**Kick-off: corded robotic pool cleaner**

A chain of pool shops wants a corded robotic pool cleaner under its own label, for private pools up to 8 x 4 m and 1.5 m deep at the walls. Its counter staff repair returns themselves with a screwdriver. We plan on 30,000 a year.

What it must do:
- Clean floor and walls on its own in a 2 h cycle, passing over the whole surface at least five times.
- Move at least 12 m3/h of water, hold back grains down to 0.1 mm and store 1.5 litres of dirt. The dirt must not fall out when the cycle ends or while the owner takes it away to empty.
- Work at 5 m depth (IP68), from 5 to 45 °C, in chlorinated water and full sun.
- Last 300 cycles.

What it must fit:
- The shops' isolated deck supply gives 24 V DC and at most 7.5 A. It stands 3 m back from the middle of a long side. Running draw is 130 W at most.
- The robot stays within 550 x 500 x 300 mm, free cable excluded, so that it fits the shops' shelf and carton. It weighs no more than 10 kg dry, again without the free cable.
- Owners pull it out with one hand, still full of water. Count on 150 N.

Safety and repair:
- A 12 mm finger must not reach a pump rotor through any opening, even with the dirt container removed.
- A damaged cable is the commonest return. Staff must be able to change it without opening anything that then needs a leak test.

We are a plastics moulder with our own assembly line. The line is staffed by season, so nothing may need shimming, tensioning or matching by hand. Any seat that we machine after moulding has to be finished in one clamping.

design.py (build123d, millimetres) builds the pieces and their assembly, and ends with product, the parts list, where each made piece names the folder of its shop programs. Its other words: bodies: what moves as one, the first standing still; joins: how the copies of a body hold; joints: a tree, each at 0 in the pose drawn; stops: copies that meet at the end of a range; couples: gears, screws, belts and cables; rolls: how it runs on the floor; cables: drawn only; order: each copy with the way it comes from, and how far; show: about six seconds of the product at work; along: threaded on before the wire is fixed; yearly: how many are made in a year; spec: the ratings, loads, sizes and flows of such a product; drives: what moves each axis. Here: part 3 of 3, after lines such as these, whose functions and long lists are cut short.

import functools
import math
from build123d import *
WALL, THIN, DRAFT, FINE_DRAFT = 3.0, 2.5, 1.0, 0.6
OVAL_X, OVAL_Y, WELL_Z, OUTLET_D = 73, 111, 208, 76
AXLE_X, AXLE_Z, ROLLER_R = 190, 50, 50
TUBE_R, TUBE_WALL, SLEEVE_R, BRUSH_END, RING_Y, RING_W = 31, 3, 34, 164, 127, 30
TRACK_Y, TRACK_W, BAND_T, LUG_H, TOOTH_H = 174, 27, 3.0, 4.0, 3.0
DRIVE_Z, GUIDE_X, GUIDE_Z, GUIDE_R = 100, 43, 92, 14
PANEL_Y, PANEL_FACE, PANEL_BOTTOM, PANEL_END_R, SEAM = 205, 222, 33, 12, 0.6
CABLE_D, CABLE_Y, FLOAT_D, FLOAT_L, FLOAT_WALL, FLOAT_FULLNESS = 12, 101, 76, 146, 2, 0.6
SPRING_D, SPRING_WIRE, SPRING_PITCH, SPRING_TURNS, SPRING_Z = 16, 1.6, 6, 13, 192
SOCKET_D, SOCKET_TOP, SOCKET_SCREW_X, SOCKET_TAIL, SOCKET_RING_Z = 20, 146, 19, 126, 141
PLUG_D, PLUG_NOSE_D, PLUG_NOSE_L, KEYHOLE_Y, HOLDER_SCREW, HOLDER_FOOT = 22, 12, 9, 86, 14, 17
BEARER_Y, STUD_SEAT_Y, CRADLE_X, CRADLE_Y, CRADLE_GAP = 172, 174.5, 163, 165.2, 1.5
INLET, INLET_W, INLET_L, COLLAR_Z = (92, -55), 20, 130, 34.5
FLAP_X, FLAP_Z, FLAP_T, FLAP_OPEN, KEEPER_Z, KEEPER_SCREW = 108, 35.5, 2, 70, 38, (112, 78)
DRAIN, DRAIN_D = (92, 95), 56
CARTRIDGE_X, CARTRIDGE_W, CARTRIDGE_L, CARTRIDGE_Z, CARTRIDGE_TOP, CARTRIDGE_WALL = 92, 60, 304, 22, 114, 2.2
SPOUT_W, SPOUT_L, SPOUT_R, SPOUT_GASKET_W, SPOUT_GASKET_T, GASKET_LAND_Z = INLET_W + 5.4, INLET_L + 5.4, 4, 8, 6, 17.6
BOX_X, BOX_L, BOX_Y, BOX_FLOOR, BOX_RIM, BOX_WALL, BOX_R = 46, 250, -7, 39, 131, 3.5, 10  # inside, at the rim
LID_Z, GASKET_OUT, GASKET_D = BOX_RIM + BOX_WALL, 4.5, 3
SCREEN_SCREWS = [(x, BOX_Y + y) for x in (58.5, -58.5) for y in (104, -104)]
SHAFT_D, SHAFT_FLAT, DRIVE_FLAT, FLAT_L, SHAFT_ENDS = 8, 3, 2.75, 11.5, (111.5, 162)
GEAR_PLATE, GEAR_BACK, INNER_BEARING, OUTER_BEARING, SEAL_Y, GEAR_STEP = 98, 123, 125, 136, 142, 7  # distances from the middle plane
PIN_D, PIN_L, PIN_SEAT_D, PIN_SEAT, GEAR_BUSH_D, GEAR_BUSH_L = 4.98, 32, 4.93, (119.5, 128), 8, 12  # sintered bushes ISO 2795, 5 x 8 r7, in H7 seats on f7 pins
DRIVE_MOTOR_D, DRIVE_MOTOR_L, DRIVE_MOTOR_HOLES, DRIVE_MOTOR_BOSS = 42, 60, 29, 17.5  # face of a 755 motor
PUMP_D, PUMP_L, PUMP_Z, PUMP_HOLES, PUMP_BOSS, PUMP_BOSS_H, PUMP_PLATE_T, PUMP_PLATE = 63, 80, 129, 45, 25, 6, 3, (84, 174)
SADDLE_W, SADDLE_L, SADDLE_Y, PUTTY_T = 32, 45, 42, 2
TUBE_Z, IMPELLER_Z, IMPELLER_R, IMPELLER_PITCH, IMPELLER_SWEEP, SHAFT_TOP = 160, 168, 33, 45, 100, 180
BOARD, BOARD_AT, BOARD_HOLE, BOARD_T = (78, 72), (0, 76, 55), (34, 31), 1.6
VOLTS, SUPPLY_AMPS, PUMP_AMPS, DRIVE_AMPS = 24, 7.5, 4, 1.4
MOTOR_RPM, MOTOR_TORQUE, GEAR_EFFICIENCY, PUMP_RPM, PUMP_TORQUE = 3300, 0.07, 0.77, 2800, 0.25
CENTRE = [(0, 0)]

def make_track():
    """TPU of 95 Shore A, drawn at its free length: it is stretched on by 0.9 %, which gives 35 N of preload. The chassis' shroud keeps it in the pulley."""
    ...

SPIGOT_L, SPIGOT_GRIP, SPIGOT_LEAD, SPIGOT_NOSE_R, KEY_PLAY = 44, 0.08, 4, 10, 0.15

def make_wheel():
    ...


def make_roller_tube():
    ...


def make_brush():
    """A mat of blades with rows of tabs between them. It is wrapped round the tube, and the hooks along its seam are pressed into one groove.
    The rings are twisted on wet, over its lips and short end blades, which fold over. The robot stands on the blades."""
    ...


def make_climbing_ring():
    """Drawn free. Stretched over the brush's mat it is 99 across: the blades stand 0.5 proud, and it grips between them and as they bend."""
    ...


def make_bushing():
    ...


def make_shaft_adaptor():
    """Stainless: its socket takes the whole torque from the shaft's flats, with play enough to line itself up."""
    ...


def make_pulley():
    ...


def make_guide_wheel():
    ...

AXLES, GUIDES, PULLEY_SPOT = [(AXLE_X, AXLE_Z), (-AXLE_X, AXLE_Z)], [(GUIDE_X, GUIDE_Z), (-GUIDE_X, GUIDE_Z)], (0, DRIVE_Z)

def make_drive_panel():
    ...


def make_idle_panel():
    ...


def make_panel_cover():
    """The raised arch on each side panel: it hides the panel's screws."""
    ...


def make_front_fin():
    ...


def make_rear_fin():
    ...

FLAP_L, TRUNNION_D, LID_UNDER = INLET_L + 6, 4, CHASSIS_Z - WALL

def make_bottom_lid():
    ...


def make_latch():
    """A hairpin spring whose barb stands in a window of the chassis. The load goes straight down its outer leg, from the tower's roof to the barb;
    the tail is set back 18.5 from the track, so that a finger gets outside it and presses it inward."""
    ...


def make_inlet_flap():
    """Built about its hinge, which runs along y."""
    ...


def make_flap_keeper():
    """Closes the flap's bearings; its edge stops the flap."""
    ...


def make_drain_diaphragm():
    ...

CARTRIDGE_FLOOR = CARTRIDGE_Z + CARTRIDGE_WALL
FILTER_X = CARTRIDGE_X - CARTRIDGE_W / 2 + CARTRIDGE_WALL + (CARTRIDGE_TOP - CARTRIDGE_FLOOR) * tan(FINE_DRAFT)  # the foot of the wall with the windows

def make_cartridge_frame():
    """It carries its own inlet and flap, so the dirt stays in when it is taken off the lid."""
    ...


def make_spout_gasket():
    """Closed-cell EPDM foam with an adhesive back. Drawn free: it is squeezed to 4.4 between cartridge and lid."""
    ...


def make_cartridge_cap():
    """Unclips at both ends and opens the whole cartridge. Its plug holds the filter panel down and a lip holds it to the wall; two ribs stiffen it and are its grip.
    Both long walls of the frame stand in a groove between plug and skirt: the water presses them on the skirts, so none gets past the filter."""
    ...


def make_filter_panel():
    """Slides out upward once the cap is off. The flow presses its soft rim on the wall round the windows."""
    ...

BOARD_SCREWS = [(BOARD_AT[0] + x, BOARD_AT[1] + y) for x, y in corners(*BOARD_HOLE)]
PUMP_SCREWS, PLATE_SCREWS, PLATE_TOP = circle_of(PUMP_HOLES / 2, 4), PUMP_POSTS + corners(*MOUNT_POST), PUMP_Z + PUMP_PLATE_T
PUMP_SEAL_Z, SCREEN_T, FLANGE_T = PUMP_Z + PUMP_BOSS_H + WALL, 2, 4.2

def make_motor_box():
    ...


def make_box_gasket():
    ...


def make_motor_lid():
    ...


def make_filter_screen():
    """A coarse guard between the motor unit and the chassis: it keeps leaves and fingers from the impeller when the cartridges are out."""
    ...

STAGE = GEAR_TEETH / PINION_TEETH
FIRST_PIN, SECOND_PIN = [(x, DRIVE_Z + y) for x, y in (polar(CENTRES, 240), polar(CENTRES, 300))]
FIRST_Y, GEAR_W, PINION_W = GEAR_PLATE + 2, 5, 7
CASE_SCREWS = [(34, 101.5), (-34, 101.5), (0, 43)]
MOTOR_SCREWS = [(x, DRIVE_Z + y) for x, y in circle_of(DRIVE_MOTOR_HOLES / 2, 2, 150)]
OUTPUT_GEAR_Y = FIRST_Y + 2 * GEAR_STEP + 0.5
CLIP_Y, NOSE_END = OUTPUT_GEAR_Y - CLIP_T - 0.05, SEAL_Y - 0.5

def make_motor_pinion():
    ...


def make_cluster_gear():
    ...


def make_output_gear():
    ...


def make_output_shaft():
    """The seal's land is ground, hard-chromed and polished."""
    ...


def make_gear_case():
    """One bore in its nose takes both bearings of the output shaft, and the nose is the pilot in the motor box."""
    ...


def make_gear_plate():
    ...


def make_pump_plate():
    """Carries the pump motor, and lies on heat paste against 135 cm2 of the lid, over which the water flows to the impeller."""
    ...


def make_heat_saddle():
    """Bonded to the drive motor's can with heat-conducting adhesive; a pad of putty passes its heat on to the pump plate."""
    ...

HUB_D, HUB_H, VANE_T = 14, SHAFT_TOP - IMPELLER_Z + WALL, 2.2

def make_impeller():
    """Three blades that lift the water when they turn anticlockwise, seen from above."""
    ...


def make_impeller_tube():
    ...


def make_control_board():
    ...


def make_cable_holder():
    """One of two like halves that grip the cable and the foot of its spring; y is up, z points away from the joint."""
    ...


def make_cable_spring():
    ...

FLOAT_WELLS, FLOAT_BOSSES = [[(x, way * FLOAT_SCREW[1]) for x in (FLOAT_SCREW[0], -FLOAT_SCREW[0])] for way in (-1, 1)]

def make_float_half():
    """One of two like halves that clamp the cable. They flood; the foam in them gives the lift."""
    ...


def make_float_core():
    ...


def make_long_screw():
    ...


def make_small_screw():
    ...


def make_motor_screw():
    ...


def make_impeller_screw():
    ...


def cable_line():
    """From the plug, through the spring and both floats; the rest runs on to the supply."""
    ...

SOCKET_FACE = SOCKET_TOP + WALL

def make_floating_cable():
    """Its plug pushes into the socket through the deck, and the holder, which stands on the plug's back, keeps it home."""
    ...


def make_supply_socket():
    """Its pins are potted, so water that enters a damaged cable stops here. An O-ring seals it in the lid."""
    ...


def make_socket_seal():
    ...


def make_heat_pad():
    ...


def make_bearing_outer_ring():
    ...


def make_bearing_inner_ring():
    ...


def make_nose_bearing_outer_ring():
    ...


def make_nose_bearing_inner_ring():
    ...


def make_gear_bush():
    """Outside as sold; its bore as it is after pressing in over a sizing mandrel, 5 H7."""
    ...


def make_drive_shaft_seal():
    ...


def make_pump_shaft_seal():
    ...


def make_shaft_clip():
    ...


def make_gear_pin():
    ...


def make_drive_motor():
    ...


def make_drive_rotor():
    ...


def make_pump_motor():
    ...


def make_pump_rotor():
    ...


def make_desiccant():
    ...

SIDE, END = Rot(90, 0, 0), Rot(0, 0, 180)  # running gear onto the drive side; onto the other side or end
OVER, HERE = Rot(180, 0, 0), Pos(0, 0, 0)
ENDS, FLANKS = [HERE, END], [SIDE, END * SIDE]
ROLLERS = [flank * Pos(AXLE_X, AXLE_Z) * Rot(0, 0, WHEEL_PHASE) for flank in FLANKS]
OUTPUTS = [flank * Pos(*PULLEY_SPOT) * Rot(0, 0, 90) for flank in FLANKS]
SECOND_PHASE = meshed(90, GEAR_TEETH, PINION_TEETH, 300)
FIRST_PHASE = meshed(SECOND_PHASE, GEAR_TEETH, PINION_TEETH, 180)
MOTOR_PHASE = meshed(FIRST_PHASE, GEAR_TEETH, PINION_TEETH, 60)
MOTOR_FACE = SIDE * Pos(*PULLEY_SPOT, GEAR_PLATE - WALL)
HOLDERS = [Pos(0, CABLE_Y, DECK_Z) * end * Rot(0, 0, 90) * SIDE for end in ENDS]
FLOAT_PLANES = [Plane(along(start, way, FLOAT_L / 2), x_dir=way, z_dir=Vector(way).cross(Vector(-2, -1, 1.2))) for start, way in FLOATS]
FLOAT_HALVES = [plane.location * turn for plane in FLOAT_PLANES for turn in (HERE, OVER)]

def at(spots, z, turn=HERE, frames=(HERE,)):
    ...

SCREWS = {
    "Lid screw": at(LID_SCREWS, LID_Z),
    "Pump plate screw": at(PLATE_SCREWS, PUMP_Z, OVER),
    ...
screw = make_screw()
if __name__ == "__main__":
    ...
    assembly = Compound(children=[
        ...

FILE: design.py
        FLANKS[0] * make_drive_panel(),  # Drive panel-1
        FLANKS[1] * make_idle_panel(),  # Idle panel-1
        *[flank * make_panel_cover() for flank in FLANKS],  # Panel cover
        SIDE * make_front_fin(),  # Front fin-1
        SIDE * make_rear_fin(),  # Rear fin-1
        *[roller * make_roller_tube() for roller in ROLLERS],  # Roller tube
        *[roller * make_brush() for roller in ROLLERS],  # Brush
        *[roller * way * Pos(0, 0, RING_Y) * make_climbing_ring() for roller in ROLLERS for way in (HERE, OVER)],  # Climbing ring
        *[roller * way * make_wheel() for roller in ROLLERS for way in (HERE, OVER)],  # Wheel
        *[flank * make_track() for flank in FLANKS],  # Track
        *[place * make_pulley() for place in OUTPUTS],  # Pulley
        *[place * make_shaft_adaptor() for place in OUTPUTS],  # Shaft adaptor
        *[place * make_guide_wheel() for place in at(GUIDES, 0, frames=FLANKS)],  # Guide wheel
        *[place * make_bushing() for place in at(AXLES + [PULLEY_SPOT], PANEL_Y, Rot(0, 0, -90), FLANKS)],  # Bushing
        *[place * make_bushing() for place in at([PULLEY_SPOT], BEARER_Y, Rot(0, 0, -90) * OVER, FLANKS)],  # Bushing
        HERE * make_motor_box(),  # Motor box-1
        Pos(0, 0, BOX_RIM - 0.4 * GASKET_D) * make_box_gasket(),  # Box gasket-1
        HERE * make_motor_lid(),  # Motor lid-1
        SIDE * make_gear_case(),  # Gear case-1
        SIDE * make_gear_plate(),  # Gear plate-1
        MOTOR_FACE * make_drive_motor(),  # Drive motor-1
        MOTOR_FACE * Rot(0, 0, MOTOR_PHASE) * make_drive_rotor(),  # Drive rotor-1
        MOTOR_FACE * Pos(0, 0, WALL + 0.5) * Rot(0, 0, MOTOR_PHASE) * make_motor_pinion(),  # Motor pinion-1
        SIDE * Pos(*FIRST_PIN, FIRST_Y) * Rot(0, 0, FIRST_PHASE) * make_cluster_gear(),  # Cluster gear-1
        SIDE * Pos(*SECOND_PIN, FIRST_Y + GEAR_STEP) * Rot(0, 0, SECOND_PHASE) * make_cluster_gear(),  # Cluster gear-2
        *[SIDE * Pos(*spot, FIRST_Y + k * GEAR_STEP) * make_gear_bush() for k, spot in enumerate((FIRST_PIN, SECOND_PIN))],  # Gear bush
        *[place * make_gear_pin() for place in at([FIRST_PIN, SECOND_PIN], PIN_SEAT[1] - PIN_L, frames=[SIDE])],  # Gear pin
        OUTPUTS[0] * Pos(0, 0, OUTPUT_GEAR_Y) * make_output_gear(),  # Output gear-1
        OUTPUTS[0] * make_output_shaft(),  # Output shaft-1
        OUTPUTS[0] * Pos(0, 0, CLIP_Y) * make_shaft_clip(),  # Shaft clip-1
        OUTPUTS[0] * Pos(0, 0, INNER_BEARING) * make_bearing_outer_ring(),  # Bearing outer ring-1
        OUTPUTS[0] * Pos(0, 0, INNER_BEARING) * make_bearing_inner_ring(),  # Bearing inner ring-1
        OUTPUTS[0] * Pos(0, 0, OUTER_BEARING) * make_nose_bearing_outer_ring(),  # Nose bearing outer ring-1
        OUTPUTS[0] * Pos(0, 0, OUTER_BEARING) * make_nose_bearing_inner_ring(),  # Nose bearing inner ring-1
        OUTPUTS[0] * Pos(0, 0, SEAL_Y) * make_drive_shaft_seal(),  # Drive shaft seal-1
        Pos(0, 0, PUMP_SEAL_Z) * make_pump_shaft_seal(),  # Pump shaft seal-1
        SIDE * Pos(*PULLEY_SPOT, SADDLE_Y) * make_heat_saddle(),  # Heat saddle-1
        Pos(0, -SADDLE_Y - SADDLE_L / 2, PUMP_Z - PUTTY_T) * make_heat_pad(),  # Heat pad-1
        Pos(0, 0, PUMP_Z) * make_pump_motor(),  # Pump motor-1
        Pos(0, 0, PUMP_Z) * make_pump_rotor(),  # Pump rotor-1

        Pos(0, 0, PUMP_Z) * make_pump_plate(),  # Pump plate-1
        Pos(0, 0, IMPELLER_Z) * make_impeller(),  # Impeller-1
        HERE * make_impeller_tube(),  # Impeller tube-1
        Pos(*BOARD_AT) * make_control_board(),  # Control board-1
        Pos(*BOARD_AT[:2], BOX_FLOOR) * make_desiccant(),  # Desiccant-1
        HERE * make_filter_screen(),  # Filter screen-1
        Pos(0, CABLE_Y, 0) * make_supply_socket(),  # Supply socket-1
        Pos(0, CABLE_Y, SOCKET_RING_Z) * make_socket_seal(),  # Socket seal-1
        *[place * make_cable_holder() for place in HOLDERS],  # Cable holder
        HERE * make_floating_cable(),  # Floating cable-1
        Pos(0, CABLE_Y, SPRING_Z) * make_cable_spring(),  # Cable spring-1
        *[plane.location * Rot(0, 90, 0) * make_float_core() for plane in FLOAT_PLANES],  # Float core
        *[place * make_float_half() for place in FLOAT_HALVES],  # Float half
        HERE * make_bottom_lid(),  # Bottom lid-1
        *[end * make_latch() for end in ENDS],  # Latch
        *[end * Pos(FLAP_X, INLET[1], FLAP_Z) * make_inlet_flap() for end in ENDS],  # Inlet flap
        *[end * make_flap_keeper() for end in ENDS],  # Flap keeper
        *[end * Pos(*DRAIN, LID_UNDER) * make_drain_diaphragm() for end in ENDS],  # Drain diaphragm
        *[end * make_cartridge_frame() for end in ENDS],  # Cartridge frame
        *[end * Pos(*INLET, CARTRIDGE_Z - SPOUT_GASKET_T) * make_spout_gasket() for end in ENDS],  # Spout gasket
        *[end * Pos(FILTER_X, 0, CARTRIDGE_FLOOR) * Rot(0, -FINE_DRAFT, 0) * make_filter_panel() for end in ENDS],  # Filter panel
        *[end * make_cartridge_cap() for end in ENDS],  # Cartridge cap
        *[place * screw for place in SCREWS["Lid screw"]],  # Lid screw
        *[place * screw for place in SCREWS["Pump plate screw"]],  # Pump plate screw
        *[place * screw for place in SCREWS["Gearbox screw"]],  # Gearbox screw
        *[place * screw for place in SCREWS["Socket screw"]],  # Socket screw
        *[place * screw for place in SCREWS["Tube screw"]],  # Tube screw
        *[place * screw for place in SCREWS["Unit screw"]],  # Unit screw
        *[place * screw for place in SCREWS["Panel screw"]],  # Panel screw
        *[place * screw for place in SCREWS["Holder screw"]],  # Holder screw
        *[place * screw for place in SCREWS["Clamp screw"]],  # Clamp screw
        *[place * screw for place in SCREWS["Foot screw"]],  # Foot screw
        *[place * screw for place in SCREWS["Post screw"]],  # Post screw
        *[place * screw for place in SCREWS["Shell screw"]],  # Shell screw
        *[place * screw for place in SCREWS["Cover screw"]],  # Cover screw
        *[place * screw for place in SCREWS["Keeper screw"]],  # Keeper screw
        *[place * screw for place in SCREWS["Latch screw"]],  # Latch screw
        *[place * make_long_screw() for place in at(SCREEN_SCREWS, LID_Z + SCREEN_T)],  # Screen screw
        *[place * make_small_screw() for place in at(BOARD_SCREWS, BOARD_AT[2] + BOARD_T)],  # Board screw
        *[place * make_small_screw() for place in at(CASE_SCREWS, GEAR_PLATE - WALL, OVER, [SIDE])],  # Case screw
        *[place * make_small_screw() for place in at(FLOAT_WELLS, THIN, frames=FLOAT_HALVES)],  # Float screw
        *[place * make_motor_screw() for place in at(MOTOR_SCREWS, GEAR_PLATE, frames=[SIDE])],  # Motor screw with thread lock
        *[place * make_motor_screw() for place in at(PUMP_SCREWS, PLATE_TOP)],  # Motor screw with thread lock
        Pos(0, 0, IMPELLER_Z + HUB_H) * make_impeller_screw(),  # Impeller screw with thread lock-1
    ])


# ---------------------------------------------------------------- product
WHITE, BLUE, GREY, BLACK, PALE = "#f2f2f0 plastic", "#1c3a80 plastic", "#c4c8cc plastic", "#1b1c20 plastic", "#e8e6dc plastic"
CABLE_BLUE = "#1656b8 plastic"
UP, DOWN, DRIVE_SIDE, IDLE_SIDE, ACROSS = [0, 0, 1], [0, 0, -1], [0, -1, 0], [0, 1, 0], [0, 1, 0]
MADE = {
    "Chassis": ("PC-ABS", BLACK), "Shell": ("ASA", WHITE), "Top cover": ("ASA", BLUE), "Outlet grille": ("PP", BLACK),
    "Handle top": ("ASA", BLUE), "Handle base": ("ASA", BLUE), "Handle float": ("foam", "white foam"), "Body float": ("foam", "white foam"), "Deck float": ("foam", "white foam"),
    "Drive panel": ("ASA", BLUE), "Idle panel": ("ASA", BLUE), "Panel cover": ("ASA", BLUE), "Front fin": ("TPU", BLACK), "Rear fin": ("TPU", BLACK),
    "Roller tube": ("PVC", PALE), "Brush": ("TPE", "#1633b8 plastic"), "Climbing ring": ("foam", "#f0eee6 plastic"),
    "Wheel": ("acetal (POM)", "#dfe1e2 plastic"), "Track": ("TPU", GREY), "Pulley": ("acetal (POM)", PALE), "Shaft adaptor": ("stainless steel 316", "stainless steel"),
    "Guide wheel": ("acetal (POM)", PALE), "Bushing": ("HDPE", WHITE),
    "Motor box": ("PBT-GF30", BLACK), "Motor lid": ("PBT-GF30", BLACK), "Box gasket": ("rubber NBR", "black rubber"),
    "Gear case": ("PBT-GF30", BLACK), "Gear plate": ("PBT-GF30", BLACK), "Motor pinion": ("sintered steel", "steel"),
    "Cluster gear": ("sintered steel", "steel"), "Output gear": ("sintered steel", "steel"), "Output shaft": ("stainless steel 316", "stainless steel"),
    "Pump plate": ("aluminium 5052-H32", "aluminium"), "Heat saddle": ("aluminium 6063-T6", "aluminium"), "Impeller": ("PP-GF30", BLACK), "Impeller tube": ("ABS", BLACK),
    "Control board": ("FR4", "green"), "Filter screen": ("PP", GREY),
    "Cable holder": ("PA6-GF30", BLACK),
    "Cable spring": ("stainless steel 316", "stainless steel"), "Float half": ("HDPE", CABLE_BLUE), "Float core": ("foam", "white foam"),
    "Bottom lid": ("PC-ABS", GREY), "Latch": ("acetal (POM)", "#e0c020 plastic"), "Inlet flap": ("PVC", BLACK), "Flap keeper": ("ABS", GREY),
    "Drain diaphragm": ("rubber EPDM", "black rubber"), "Cartridge frame": ("ABS", PALE), "Cartridge cap": ("ABS", PALE), "Spout gasket": ("foam", "black foam"),
}
DRIVE_MOTOR = "brushed DC motor 24 V 25 W 3300 rpm, with thermal cut-out and suppression capacitors"
PUMP_MOTOR = "brushed DC pump motor 24 V 75 W 2800 rpm, two ball bearings, stainless shaft with a hard-chromed seal track, with thermal cut-out and suppression capacitors"
A4 = {"material": "stainless steel 316", "finish": "stainless steel"}


def tapped(spots, z0, z1):
    return [{"male": False, "d": 4, "pitch": 0.7, "from": [x, y, z0], "to": [x, y, z1]} for x, y in spots]


BOUGHT = {
    **{name: {"bought": "TAPPING 3.9x13", **A4} for name in SCREWS},
    "Screen screw": {"bought": "TAPPING 3.9x16", **A4}, **{name: {"bought": "TAPPING 2.9x9.5", **A4} for name in ("Board screw", "Case screw", "Float screw")},
    "Motor screw with thread lock": {"bought": "ISO7045 M4x8", **A4}, "Impeller screw with thread lock": {"bought": "ISO7045 M4x10", **A4},
    "Gear pin": {"bought": "hardened and ground pin 5 f7 x 32", "material": "bearing steel 100Cr6", "finish": "steel", "grams": 5},
    "Shaft clip": {"bought": "DIN6799 6", **A4},
    "Gear bush": {"bought": "oil-filled sintered bronze bush 5 x 8 x 12", "material": "sintered bronze", "finish": "bronze", "grams": 2.4},
    "Bearing outer ring": {"bought": "BEARING 698"}, "Bearing inner ring": {"bought": "BEARING 698"},
    "Nose bearing outer ring": {"bought": "BEARING 6800"}, "Nose bearing inner ring": {"bought": "BEARING 6800"},
    "Drive shaft seal": {"bought": "twin-lip shaft seal 12 x 26 x 7 for 1 bar, NBR, stainless spring, packed with grease", "material": "rubber NBR", "finish": "black rubber", "grams": 5},
    "Pump shaft seal": {"bought": "twin-lip shaft seal 8 x 19 x 7 for 1 bar, NBR, stainless spring, packed with grease", "material": "rubber NBR", "finish": "black rubber", "grams": 3},
    "Supply socket": {"bought": "IP68 flange socket 24 V 16 A, 2 poles, keyed, potted, with leads and a VH plug", "material": "PBT-GF30", "finish": BLACK, "grams": 14},
    "Socket seal": {"bought": "ORING 16x2", "material": "rubber NBR", "finish": "black rubber"},
    "Heat pad": {"bought": "thermal putty pad 3 W/mK, 45 x 32 x 2.5, adhesive on one side", "material": "silicone", "finish": "grey rubber", "grams": 9},
    "Drive motor": {"bought": DRIVE_MOTOR, "material": "mild steel S235", "finish": "zinc steel", "grams": 230, "threads": tapped([(x, y - DRIVE_Z) for x, y in MOTOR_SCREWS], 0, -7)},
    "Drive rotor": {"bought": DRIVE_MOTOR, "material": "steel", "finish": "steel", "grams": 120},
    "Pump motor": {"bought": PUMP_MOTOR, "material": "mild steel S235", "finish": "zinc steel", "grams": 680, "threads": tapped(PUMP_SCREWS, 0, -8)},
    "Pump rotor": {"bought": PUMP_MOTOR, **A4, "grams": 420, "threads": tapped(CENTRE, SHAFT_TOP - PUMP_Z, SHAFT_TOP - PUMP_Z - 10)},
    "Filter panel": {"bought": "pleated polyester filter panel 295 x 83 x 9.5, 50 micron, with a soft PU rim", "material": "fabric", "finish": "white fabric", "grams": 55},
    "Floating cable": {"bought": "floating supply lead 24 V, 2 x 1.5 mm2, 12 across, 12 m, with a keyed IP68 plug moulded on each end (its first length is drawn)", "material": "TPE", "finish": CABLE_BLUE, "grams": 80},
    "Desiccant": {"bought": "silica gel pouch 10 g", "material": "fabric", "finish": "white fabric", "grams": 10},
}


def copies(name, *numbers):
    return [f"{name}-{k}" for k in numbers or range(1, len(SCREWS[name]) + 1)]


def hinge(name, spot, axis=ACROSS, **more):
    return {"name": name, "type": "hinge", "on": "frame", "moves": name, "at": list(spot), "axis": axis, **more}


def put(names, way=None, travel=30, **more):
    return {"put": [names] if isinstance(names, str) else names, **({"from": way, "travel": travel} if way else {}), **more}


def roller_steps(k):
    near, far = (DRIVE_SIDE, IDLE_SIDE) if k == 1 else (IDLE_SIDE, DRIVE_SIDE)
    return [put(f"Roller tube-{k}"), put(f"Brush-{k}", in_place="wound"),
            put(f"Climbing ring-{2 * k - 1}", near, 50), put(f"Climbing ring-{2 * k}", far, 50),
            put(f"Wheel-{2 * k - 1}", near, SPIGOT_L + 10), put(f"Wheel-{2 * k}", far, SPIGOT_L + 10)]


def handle_steps(k):
    return [put(f"Handle base-{k}"), put(f"Handle float-{k}", UP, 40), put(f"Handle top-{k}", UP, 60)]


def float_steps(k):
    front, back = [[round(way * v, 4) for v in FLOAT_PLANES[k - 1].z_dir] for way in (1, -1)]
    return [put(f"Float core-{k}", front, 40), put(f"Float half-{2 * k - 1}", front, 50), put(f"Float half-{2 * k}", back, 50),
            put(copies("Float screw", 4 * k - 3, 4 * k - 2), front, 40), put(copies("Float screw", 4 * k - 1, 4 * k), back, 40)]


def cartridge_steps(k):
    return [put(f"Cartridge frame-{k}"), put(f"Spout gasket-{k}", DOWN, 15), put(f"Inlet flap-{k}", UP, 90), put(f"Flap keeper-{k}", UP, 90),
            put(copies("Keeper screw", 2 * k - 1, 2 * k), UP, 95), put(f"Filter panel-{k}", UP, 100), put(f"Cartridge cap-{k}", UP, 35)]


def shell_path():
    """Up past the spring, and then along the cable, which runs through the wide end of the shell's keyhole."""
    line, hole = cable_line(), Vector(0, KEYHOLE_Y, WELL_Z)
    stations = [hole, hole + Vector(0, 0, 70), *[line.position_at(k / 12) for k in range(3, 13)], line.position_at(1) + Vector(0, 0, 170)]
    return [[round(v, 1) for v in b - a] for a, b in zip(stations, stations[1:])]


PANELS, GUIDE_NAMES = ["Drive panel-1", "Idle panel-1"], ["front guide", "rear guide", "rear idle guide", "front idle guide"]
RATIO = STAGE ** 3
DRIVE_TORQUE = round(MOTOR_TORQUE * RATIO * GEAR_EFFICIENCY, 1)
TERMINALS = {"supply": (0, 104), "pump": (22, 48), "drive": (-22, 48)}  # the board's three plugs
PLUG_Z = BOARD_AT[2] + BOARD_T + 9


def lead(colour, *points, d=2.2):
    return {"d": d, "finish": f"{colour} plastic", "through": [["frame", [round(v, 1) for v in spot], [round(v, 2) for v in way]] for spot, way in points]}


def beside(points, way):
    return [(Vector(spot) + Vector(1.5, 0, 1.5) * way, heading) for spot, heading in points]


def leads():
    """The two cores of the floating cable, the socket's leads to the board, and the leads to the motors. Those that hang from the lid have a loop, to be plugged in before it is shut."""
    wires, line, tag_y = [], cable_line(), DRIVE_MOTOR_L + 4 - GEAR_PLATE + WALL
    for colour, way in (("red", 1), ("black", -1)):
        x, y = TERMINALS["supply"]
        core = [(line.position_at(k / 24) + Vector(2 * way, 0, 0), -line.tangent_at(k / 24)) for k in range(24, -1, -1)]
        wires.append(lead(colour, *core, ((2 * way, CABLE_Y, SOCKET_FACE - PLUG_NOSE_L), DOWN), d=2.8))
        loop = [((-12, 92, 102), (-0.6, -0.8, -0.2)), ((-20, 72, 98), (0, -1, 0)), ((-7, 60, 96), (1, 0, 0)), ((4, 74, 92), (0, 1, -0.1)), ((1, 93, 86), (0, 1, -0.3))]
        wires.append(lead(colour, ((2 * way, CABLE_Y, SOCKET_TAIL), DOWN), *beside(loop, way), ((x + 2 * way, y, PLUG_Z), DOWN), d=2.8))
        x, y = TERMINALS["pump"]
        loop = [((26, 61, 82), (0.1, 1, 0.2)), ((31, 90, 92), (0, 1, 0.6)), ((27, 90, 111), (-0.1, -1, 0.3)), ((17, 62, 110), (-0.4, -1, -0.2))]
        wires.append(lead(colour, ((x + 2 * way, y, PLUG_Z), UP), *beside(loop, way), ((4 + 6 * way, 48, 102), (-0.2, -0.4, -1)),
                          ((9 * way, PUMP_D / 2 + 4.5, PUMP_Z - PUMP_L + 40.5), (0, -1, -0.6))))
        x, y = TERMINALS["drive"]
        wires.append(lead(colour, ((x + 2 * way, y, PLUG_Z), UP), ((-14 + 34 * (way > 0) - 14 * (way < 0), 44, 102), [way, -0.3, 0.3]), ((38 * way, 10, DRIVE_Z + 4), [0, -1, 0]),
                          ((36 * way, -14, DRIVE_Z + 2), [-0.3 * way, -1, 0]), ((17.5 * way, tag_y, DRIVE_Z), [-way, -0.3, 0]), d=1.8))
    return wires


product = {
    "name": "Underwater robotic pool cleaner",
    "yearly": 30000,
    "pieces": {**{name: {"folder": name.lower().replace(" ", "_"), "material": material, "finish": finish} for name, (material, finish) in MADE.items()}, **BOUGHT},
    "bodies": {
        "frame": ["Chassis-1"],
        "drive": ["Output shaft-1", "Output gear-1", "Shaft adaptor-1", "Pulley-1", "Shaft clip-1", "Bearing inner ring-1", "Nose bearing inner ring-1"],
        "second gear": ["Cluster gear-2", "Gear bush-2"], "first gear": ["Cluster gear-1", "Gear bush-1"], "drive rotor": ["Drive rotor-1", "Motor pinion-1"],
        "front roller": ["Roller tube-1", "Brush-1", *copies("Climbing ring", 1, 2), *copies("Wheel", 1, 2)],
        "rear roller": ["Roller tube-2", "Brush-2", *copies("Climbing ring", 3, 4), *copies("Wheel", 3, 4)],
        "idler": ["Shaft adaptor-2", "Pulley-2"],
        **{name: [f"Guide wheel-{k}"] for k, name in enumerate(GUIDE_NAMES, 1)},
        "impeller": ["Pump rotor-1", "Impeller-1", "Impeller screw with thread lock-1"],
        "front flap": ["Inlet flap-1"], "rear flap": ["Inlet flap-2"],
    },
    "joins": [
        *[[f"Bushing-{k}", holder, "press"] for k, holder in enumerate([PANELS[0]] * 3 + [PANELS[1]] * 3 + ["Chassis-1"] * 2, 1)],
        *[[f"Panel cover-{k}", panel, "snap"] for k, panel in enumerate(PANELS, 1)],
        ["Front fin-1", PANELS[0], "snap"], ["Rear fin-1", PANELS[0], "snap"], ["Body float-1", "Chassis-1", "press"],
        ["Deck float-1", "Chassis-1", "press"], ["Deck float-2", "Chassis-1", "press"],
        ["Brush-1", "Roller tube-1", "snap"], ["Brush-2", "Roller tube-2", "snap"],
        *[[f"Climbing ring-{k}", f"Brush-{(k + 1) // 2}", "press"] for k in (1, 2, 3, 4)],
        *[[f"Wheel-{k}", f"Roller tube-{(k + 1) // 2}", "press"] for k in (1, 2, 3, 4)],
        ["Motor pinion-1", "Drive rotor-1", "glue"],  # retaining compound; the flat carries the torque
        ["Gear bush-1", "Cluster gear-1", "press"], ["Gear bush-2", "Cluster gear-2", "press"],
        ["Gear pin-1", "Gear case-1", "press"], ["Gear pin-2", "Gear case-1", "press"],
        ["Bearing outer ring-1", "Gear case-1", "press"], ["Nose bearing outer ring-1", "Gear case-1", "press"],
        ["Bearing inner ring-1", "Output shaft-1", "press"], ["Nose bearing inner ring-1", "Output shaft-1", "press"],
        ["Drive shaft seal-1", "Motor box-1", "press"], ["Pump shaft seal-1", "Motor lid-1", "press"],
        ["Heat saddle-1", "Drive motor-1", "glue"], ["Heat pad-1", "Heat saddle-1", "glue"], ["Floating cable-1", "Supply socket-1", "press"],
        ["Desiccant-1", "Motor box-1", "press"],  # the soft pouch is wedged in its pocket
        *[[gripped, half, "clamp"] for gripped in ("Cable spring-1", "Floating cable-1") for half in ("Cable holder-1", "Cable holder-2")],
        *[[f"Float half-{k}", "Floating cable-1", "clamp"] for k in (1, 2, 3, 4)],
        # a core's slit closes round the cable
        *[join for k in (1, 2) for join in (
            [f"Handle top-{k}", f"Handle base-{k}", "weld"], [f"Float core-{k}", "Floating cable-1", "snap"],
            [f"Latch-{k}", "Chassis-1", "snap"], [f"Drain diaphragm-{k}", "Bottom lid-1", "snap"],
            [f"Cartridge frame-{k}", "Bottom lid-1", "snap"], [f"Cartridge cap-{k}", f"Cartridge frame-{k}", "snap"],
            [f"Spout gasket-{k}", f"Cartridge frame-{k}", "glue"])],
    ],
    "joints": [
        hinge("drive", (0, -SHAFT_ENDS[1], DRIVE_Z)),
        hinge("second gear", (SECOND_PIN[0], -FIRST_Y - 2 * GEAR_STEP, SECOND_PIN[1])),
        hinge("first gear", (FIRST_PIN[0], -FIRST_Y - GEAR_STEP, FIRST_PIN[1])),
        hinge("drive rotor", (0, -GEAR_PLATE, DRIVE_Z)),
        hinge("front roller", (AXLE_X, 0, AXLE_Z)), hinge("rear roller", (-AXLE_X, 0, AXLE_Z)),
        hinge("idler", (0, TRACK_Y, DRIVE_Z)),
        *[hinge(name, (x, y * (TRACK_Y + TRACK_W / 2), GUIDE_Z)) for name, (x, y) in zip(GUIDE_NAMES, [(GUIDE_X, -1), (-GUIDE_X, -1), (-GUIDE_X, 1), (GUIDE_X, 1)])],
        hinge("impeller", (0, 0, IMPELLER_Z), UP),
        hinge("front flap", (FLAP_X, INLET[1], FLAP_Z), range=[0, FLAP_OPEN], holds_by="load"),
        hinge("rear flap", (-FLAP_X, -INLET[1], FLAP_Z), [0, -1, 0], range=[0, FLAP_OPEN], holds_by="load"),
    ],
    "stops": [stop for k, name in enumerate(("front flap", "rear flap"), 1) for stop in (
        {"joint": name, "at": 0, "between": [f"Inlet flap-{k}", f"Cartridge frame-{k}"]}, {"joint": name, "at": FLAP_OPEN, "between": [f"Inlet flap-{k}", f"Flap keeper-{k}"]})],
    "couples": [
        {"follows": "second gear", "drive": "drive", "ratio": -STAGE, "between": ["Cluster gear-2", "Output gear-1"]},
        {"follows": "first gear", "drive": "second gear", "ratio": -STAGE, "between": ["Cluster gear-1", "Cluster gear-2"]},
        {"follows": "drive rotor", "drive": "first gear", "ratio": -STAGE, "between": ["Motor pinion-1", "Cluster gear-1"]},
        {"follows": "front roller", "drive": "drive", "between": ["Wheel-1", "Pulley-1"], "belt": "Track-1"},
        {"follows": "rear roller", "drive": "front roller", "between": ["Wheel-4", "Wheel-1"], "belt": "Track-1"},
        {"follows": "idler", "drive": "front roller", "between": ["Pulley-2", "Wheel-2"], "belt": "Track-2"},
        # no track is crossed: the guide wheels run on its back, and so turn the other way
        *[{"follows": name, "drive": roller + " roller", "between": [f"Guide wheel-{k}", f"Wheel-{wheel}"], "belt": f"Track-{(k + 1) // 2}", "crossed": True}
          for k, (name, roller, wheel) in enumerate(zip(GUIDE_NAMES, ("front", "rear", "rear", "front"), (1, 4, 3, 2)), 1)],
    ],
    "rolls": {"along": [1, 0, 0], "driven_by": "front roller",
              "wheels": [["front roller", "Brush-1", *copies("Climbing ring", 1, 2)], ["rear roller", "Brush-2", *copies("Climbing ring", 3, 4)]]},
    "drives": [
        {"joint": "drive", "by": ["Drive motor-1", "Drive rotor-1"], "rated": DRIVE_TORQUE, "peak": 4, "speed": round(MOTOR_RPM * 6 / RATIO)},
        {"joint": "impeller", "by": ["Pump motor-1", "Pump rotor-1"], "rated": PUMP_TORQUE, "peak": 0.5, "speed": PUMP_RPM * 6},
    ],
    # One rail: 24 V DC, 7.5 A (180 W), from the isolated supply on the pool's deck, which switches off on overload; through the two cores of the floating cable,
    # its plug and the sealed socket to plug J1 and the board's 7 A fuse. The two limits below keep the draw within 7.5 A. Each motor has a thermal cut-out of its own.
    # Pump motor, 4 A: low-side switch with shunt, plug J2, two leads. A comparator trips at 5 A and chops the switch to a mean draw of 4.5 A; at the start and in a jam,
    # with the freewheel diode carrying the rest, that is 8.8 A in the winding of 1.4 ohm, which gives the peak torque.
    # Drive motor, 1.4 A (the H-bridge limits it to 2.5 A): shunt, plug J3, two leads.
    # 5 V, 25 mA, from the board's regulator: controller, comparator, thermistor and accelerometer, all on the board. No brake or encoder; the stop button is on the supply.
    "cables": leads(),
    "order": [
        {"group": "output", "steps": [put("Output shaft-1"), put(["Nose bearing outer ring-1", "Nose bearing inner ring-1"], IDLE_SIDE, 35)]},
        {"group": "drive motor", "steps": [put(["Drive motor-1", "Drive rotor-1"]), put("Motor pinion-1", DRIVE_SIDE, 15), put("Gear plate-1", DRIVE_SIDE, 35),
                                           put(copies("Motor screw with thread lock", 1, 2), DRIVE_SIDE), put("Heat saddle-1", UP)]},
        *[{"group": name, "steps": [put(f"Cluster gear-{k}"), put(f"Gear bush-{k}", IDLE_SIDE, 15)]} for k, name in ((1, "first gear"), (2, "second gear"))],
        {"group": "gearbox", "steps": [
            # the shaft is pressed into the inner bearing while the case is open, with an anvil behind the inner ring
            put("Gear case-1"), put(["Bearing outer ring-1", "Bearing inner ring-1"], DRIVE_SIDE, 25), put("@output", DRIVE_SIDE, 40),
            put("Output gear-1", IDLE_SIDE, 35), put("Shaft clip-1", path=[[0, 0, -10], [0, 30, 0]]), put(copies("Gear pin", 1, 2), IDLE_SIDE, 40),
            put("@second gear", IDLE_SIDE, 35), put("@first gear", IDLE_SIDE, 30), put("@drive motor", IDLE_SIDE, 25), put(copies("Case screw", 1, 2, 3), IDLE_SIDE)]},
        {"group": "pump motor", "steps": [put(["Pump motor-1", "Pump rotor-1"]), put("Pump plate-1", UP, 70), put(copies("Motor screw with thread lock", 3, 4, 5, 6), UP)]},
        {"group": "socket", "steps": [put("Supply socket-1"), put("Socket seal-1", DOWN, 20)]},
        {"group": "pump", "steps": [put("Motor lid-1"), put("@pump motor", DOWN, 70), put(copies("Pump plate screw"), DOWN, 90), put("Pump shaft seal-1", UP, 55),
                                    put("@socket", UP), put(copies("Socket screw"), UP)]},
        {"group": "motor unit", "steps": [
            put("Motor box-1"), put("@gearbox", path=[[0, 33, 0], [0, 0, 100]]), put(copies("Gearbox screw"), UP, 100),
            put("Drive shaft seal-1", DRIVE_SIDE), put("Desiccant-1", UP, 100), put("Control board-1", UP, 90),
            put(copies("Board screw", 1, 2, 3, 4), UP, 90), put("Heat pad-1", UP, 10), put("Box gasket-1", UP, 10), put("@pump", UP, 100), put(copies("Lid screw"), UP),
            put("Filter screen-1", UP, 60), put(copies("Screen screw", 1, 2, 3, 4), UP), put("Impeller-1", UP), put("Impeller screw with thread lock-1", UP),
            put("Impeller tube-1", UP, 40), put(copies("Tube screw"), UP, 70)]},
        put("Chassis-1"), put("@motor unit", DOWN, 210), put(copies("Unit screw"), UP),
        put("Bushing-7", DRIVE_SIDE), put("Bushing-8", IDLE_SIDE), put("Shaft adaptor-1", DRIVE_SIDE, 40), put("Shaft adaptor-2", IDLE_SIDE, 40),
        {"group": "front roller", "steps": roller_steps(1)}, {"group": "rear roller", "steps": roller_steps(2)},
        {"group": "drive panel", "steps": [put(PANELS[0]), put(copies("Bushing", 1, 2, 3), IDLE_SIDE), put(["Front fin-1", "Rear fin-1"], DRIVE_SIDE)]},
        {"group": "idle panel", "steps": [put(PANELS[1]), put(copies("Bushing", 4, 5, 6), DRIVE_SIDE)]},
        # the rollers lie in the chassis' cradles and the guide wheels on its studs, so each track is held stretched before its panel comes on
        put("@front roller", [1, 0, 0], 90), put("@rear roller", [-1, 0, 0], 90),
        put(copies("Guide wheel", 1, 2), DRIVE_SIDE, 40), put("Track-1", DRIVE_SIDE, 45), put("Pulley-1", DRIVE_SIDE, 40),
        put(copies("Guide wheel", 3, 4), IDLE_SIDE, 40), put("Track-2", IDLE_SIDE, 45), put("Pulley-2", IDLE_SIDE, 40),
        put("@drive panel", DRIVE_SIDE, 60), put(copies("Panel screw", 1, 2, 3), DRIVE_SIDE, 60),
        put("@idle panel", IDLE_SIDE, 60), put(copies("Panel screw", 4, 5, 6), IDLE_SIDE, 60),
        put("Panel cover-1", DRIVE_SIDE), put("Panel cover-2", IDLE_SIDE),
        {"group": "lead", "steps": [put("Floating cable-1"), put("Cable spring-1", along="Floating cable-1")]}, put("@lead", UP, 90),
        put("Cable holder-1", [1, 0, 0]), put("Holder screw-1", UP), put("Cable holder-2", [-1, 0, 0]),
        put("Clamp screw-1", [1, 0, 0]), put("Clamp screw-2", [-1, 0, 0]), put("Holder screw-2", UP), put("Body float-1", UP, 45), put(copies("Deck float", 1, 2), UP, 45),
        {"group": "front handle", "steps": handle_steps(1)}, {"group": "rear handle", "steps": handle_steps(2)},
        {"group": "shell", "steps": [put("Shell-1"), put("@front handle", UP, 60), put("@rear handle", UP, 60), put(copies("Foot screw") + copies("Post screw"), DOWN)]},
        put("@shell", path=shell_path()), put(copies("Shell screw"), UP, 50), put("Outlet grille-1", UP),
        put("Top cover-1", path=[[0, 0, 35], [0, -340, 0]]), put(copies("Cover screw"), UP), *float_steps(1), *float_steps(2),
        {"group": "front cartridge", "steps": cartridge_steps(1)}, {"group": "rear cartridge", "steps": cartridge_steps(2)},
        {"group": "bottom lid", "steps": [
            put("Bottom lid-1"), put(copies("Drain diaphragm", 1, 2), DOWN, 15), put(copies("Latch", 1, 2), DOWN, 70), put(copies("Latch screw"), DOWN),
            put("@front cartridge", UP, 50), put("@rear cartridge", UP, 50)]},
        put("@bottom lid", DOWN, 120),
    ],
    "show": [
        {"move": {"impeller": 720, "front flap": FLAP_OPEN, "rear flap": FLAP_OPEN}, "seconds": 1},
        {"move": {"impeller": 3600, "drive": 900}, "seconds": 2.4, "steady": True},
        {"move": {"impeller": 6480, "drive": 0}, "seconds": 2.4, "steady": True},
        {"move": {"impeller": 6840, "front flap": 0, "rear flap": 0}, "seconds": 0.8},
    ],
    "spec": {"grams": 9000, "size": [480, 450, None], "volts": VOLTS, "watts": round(VOLTS * (PUMP_AMPS + DRIVE_AMPS)), "ip": 68, "depth_m": 5, "celsius": [5, 45], "rpm": PUMP_RPM,
             "loads": [{"on": "Handle base-1", "newtons": 150, "way": UP}]},  # lifted full of water
}
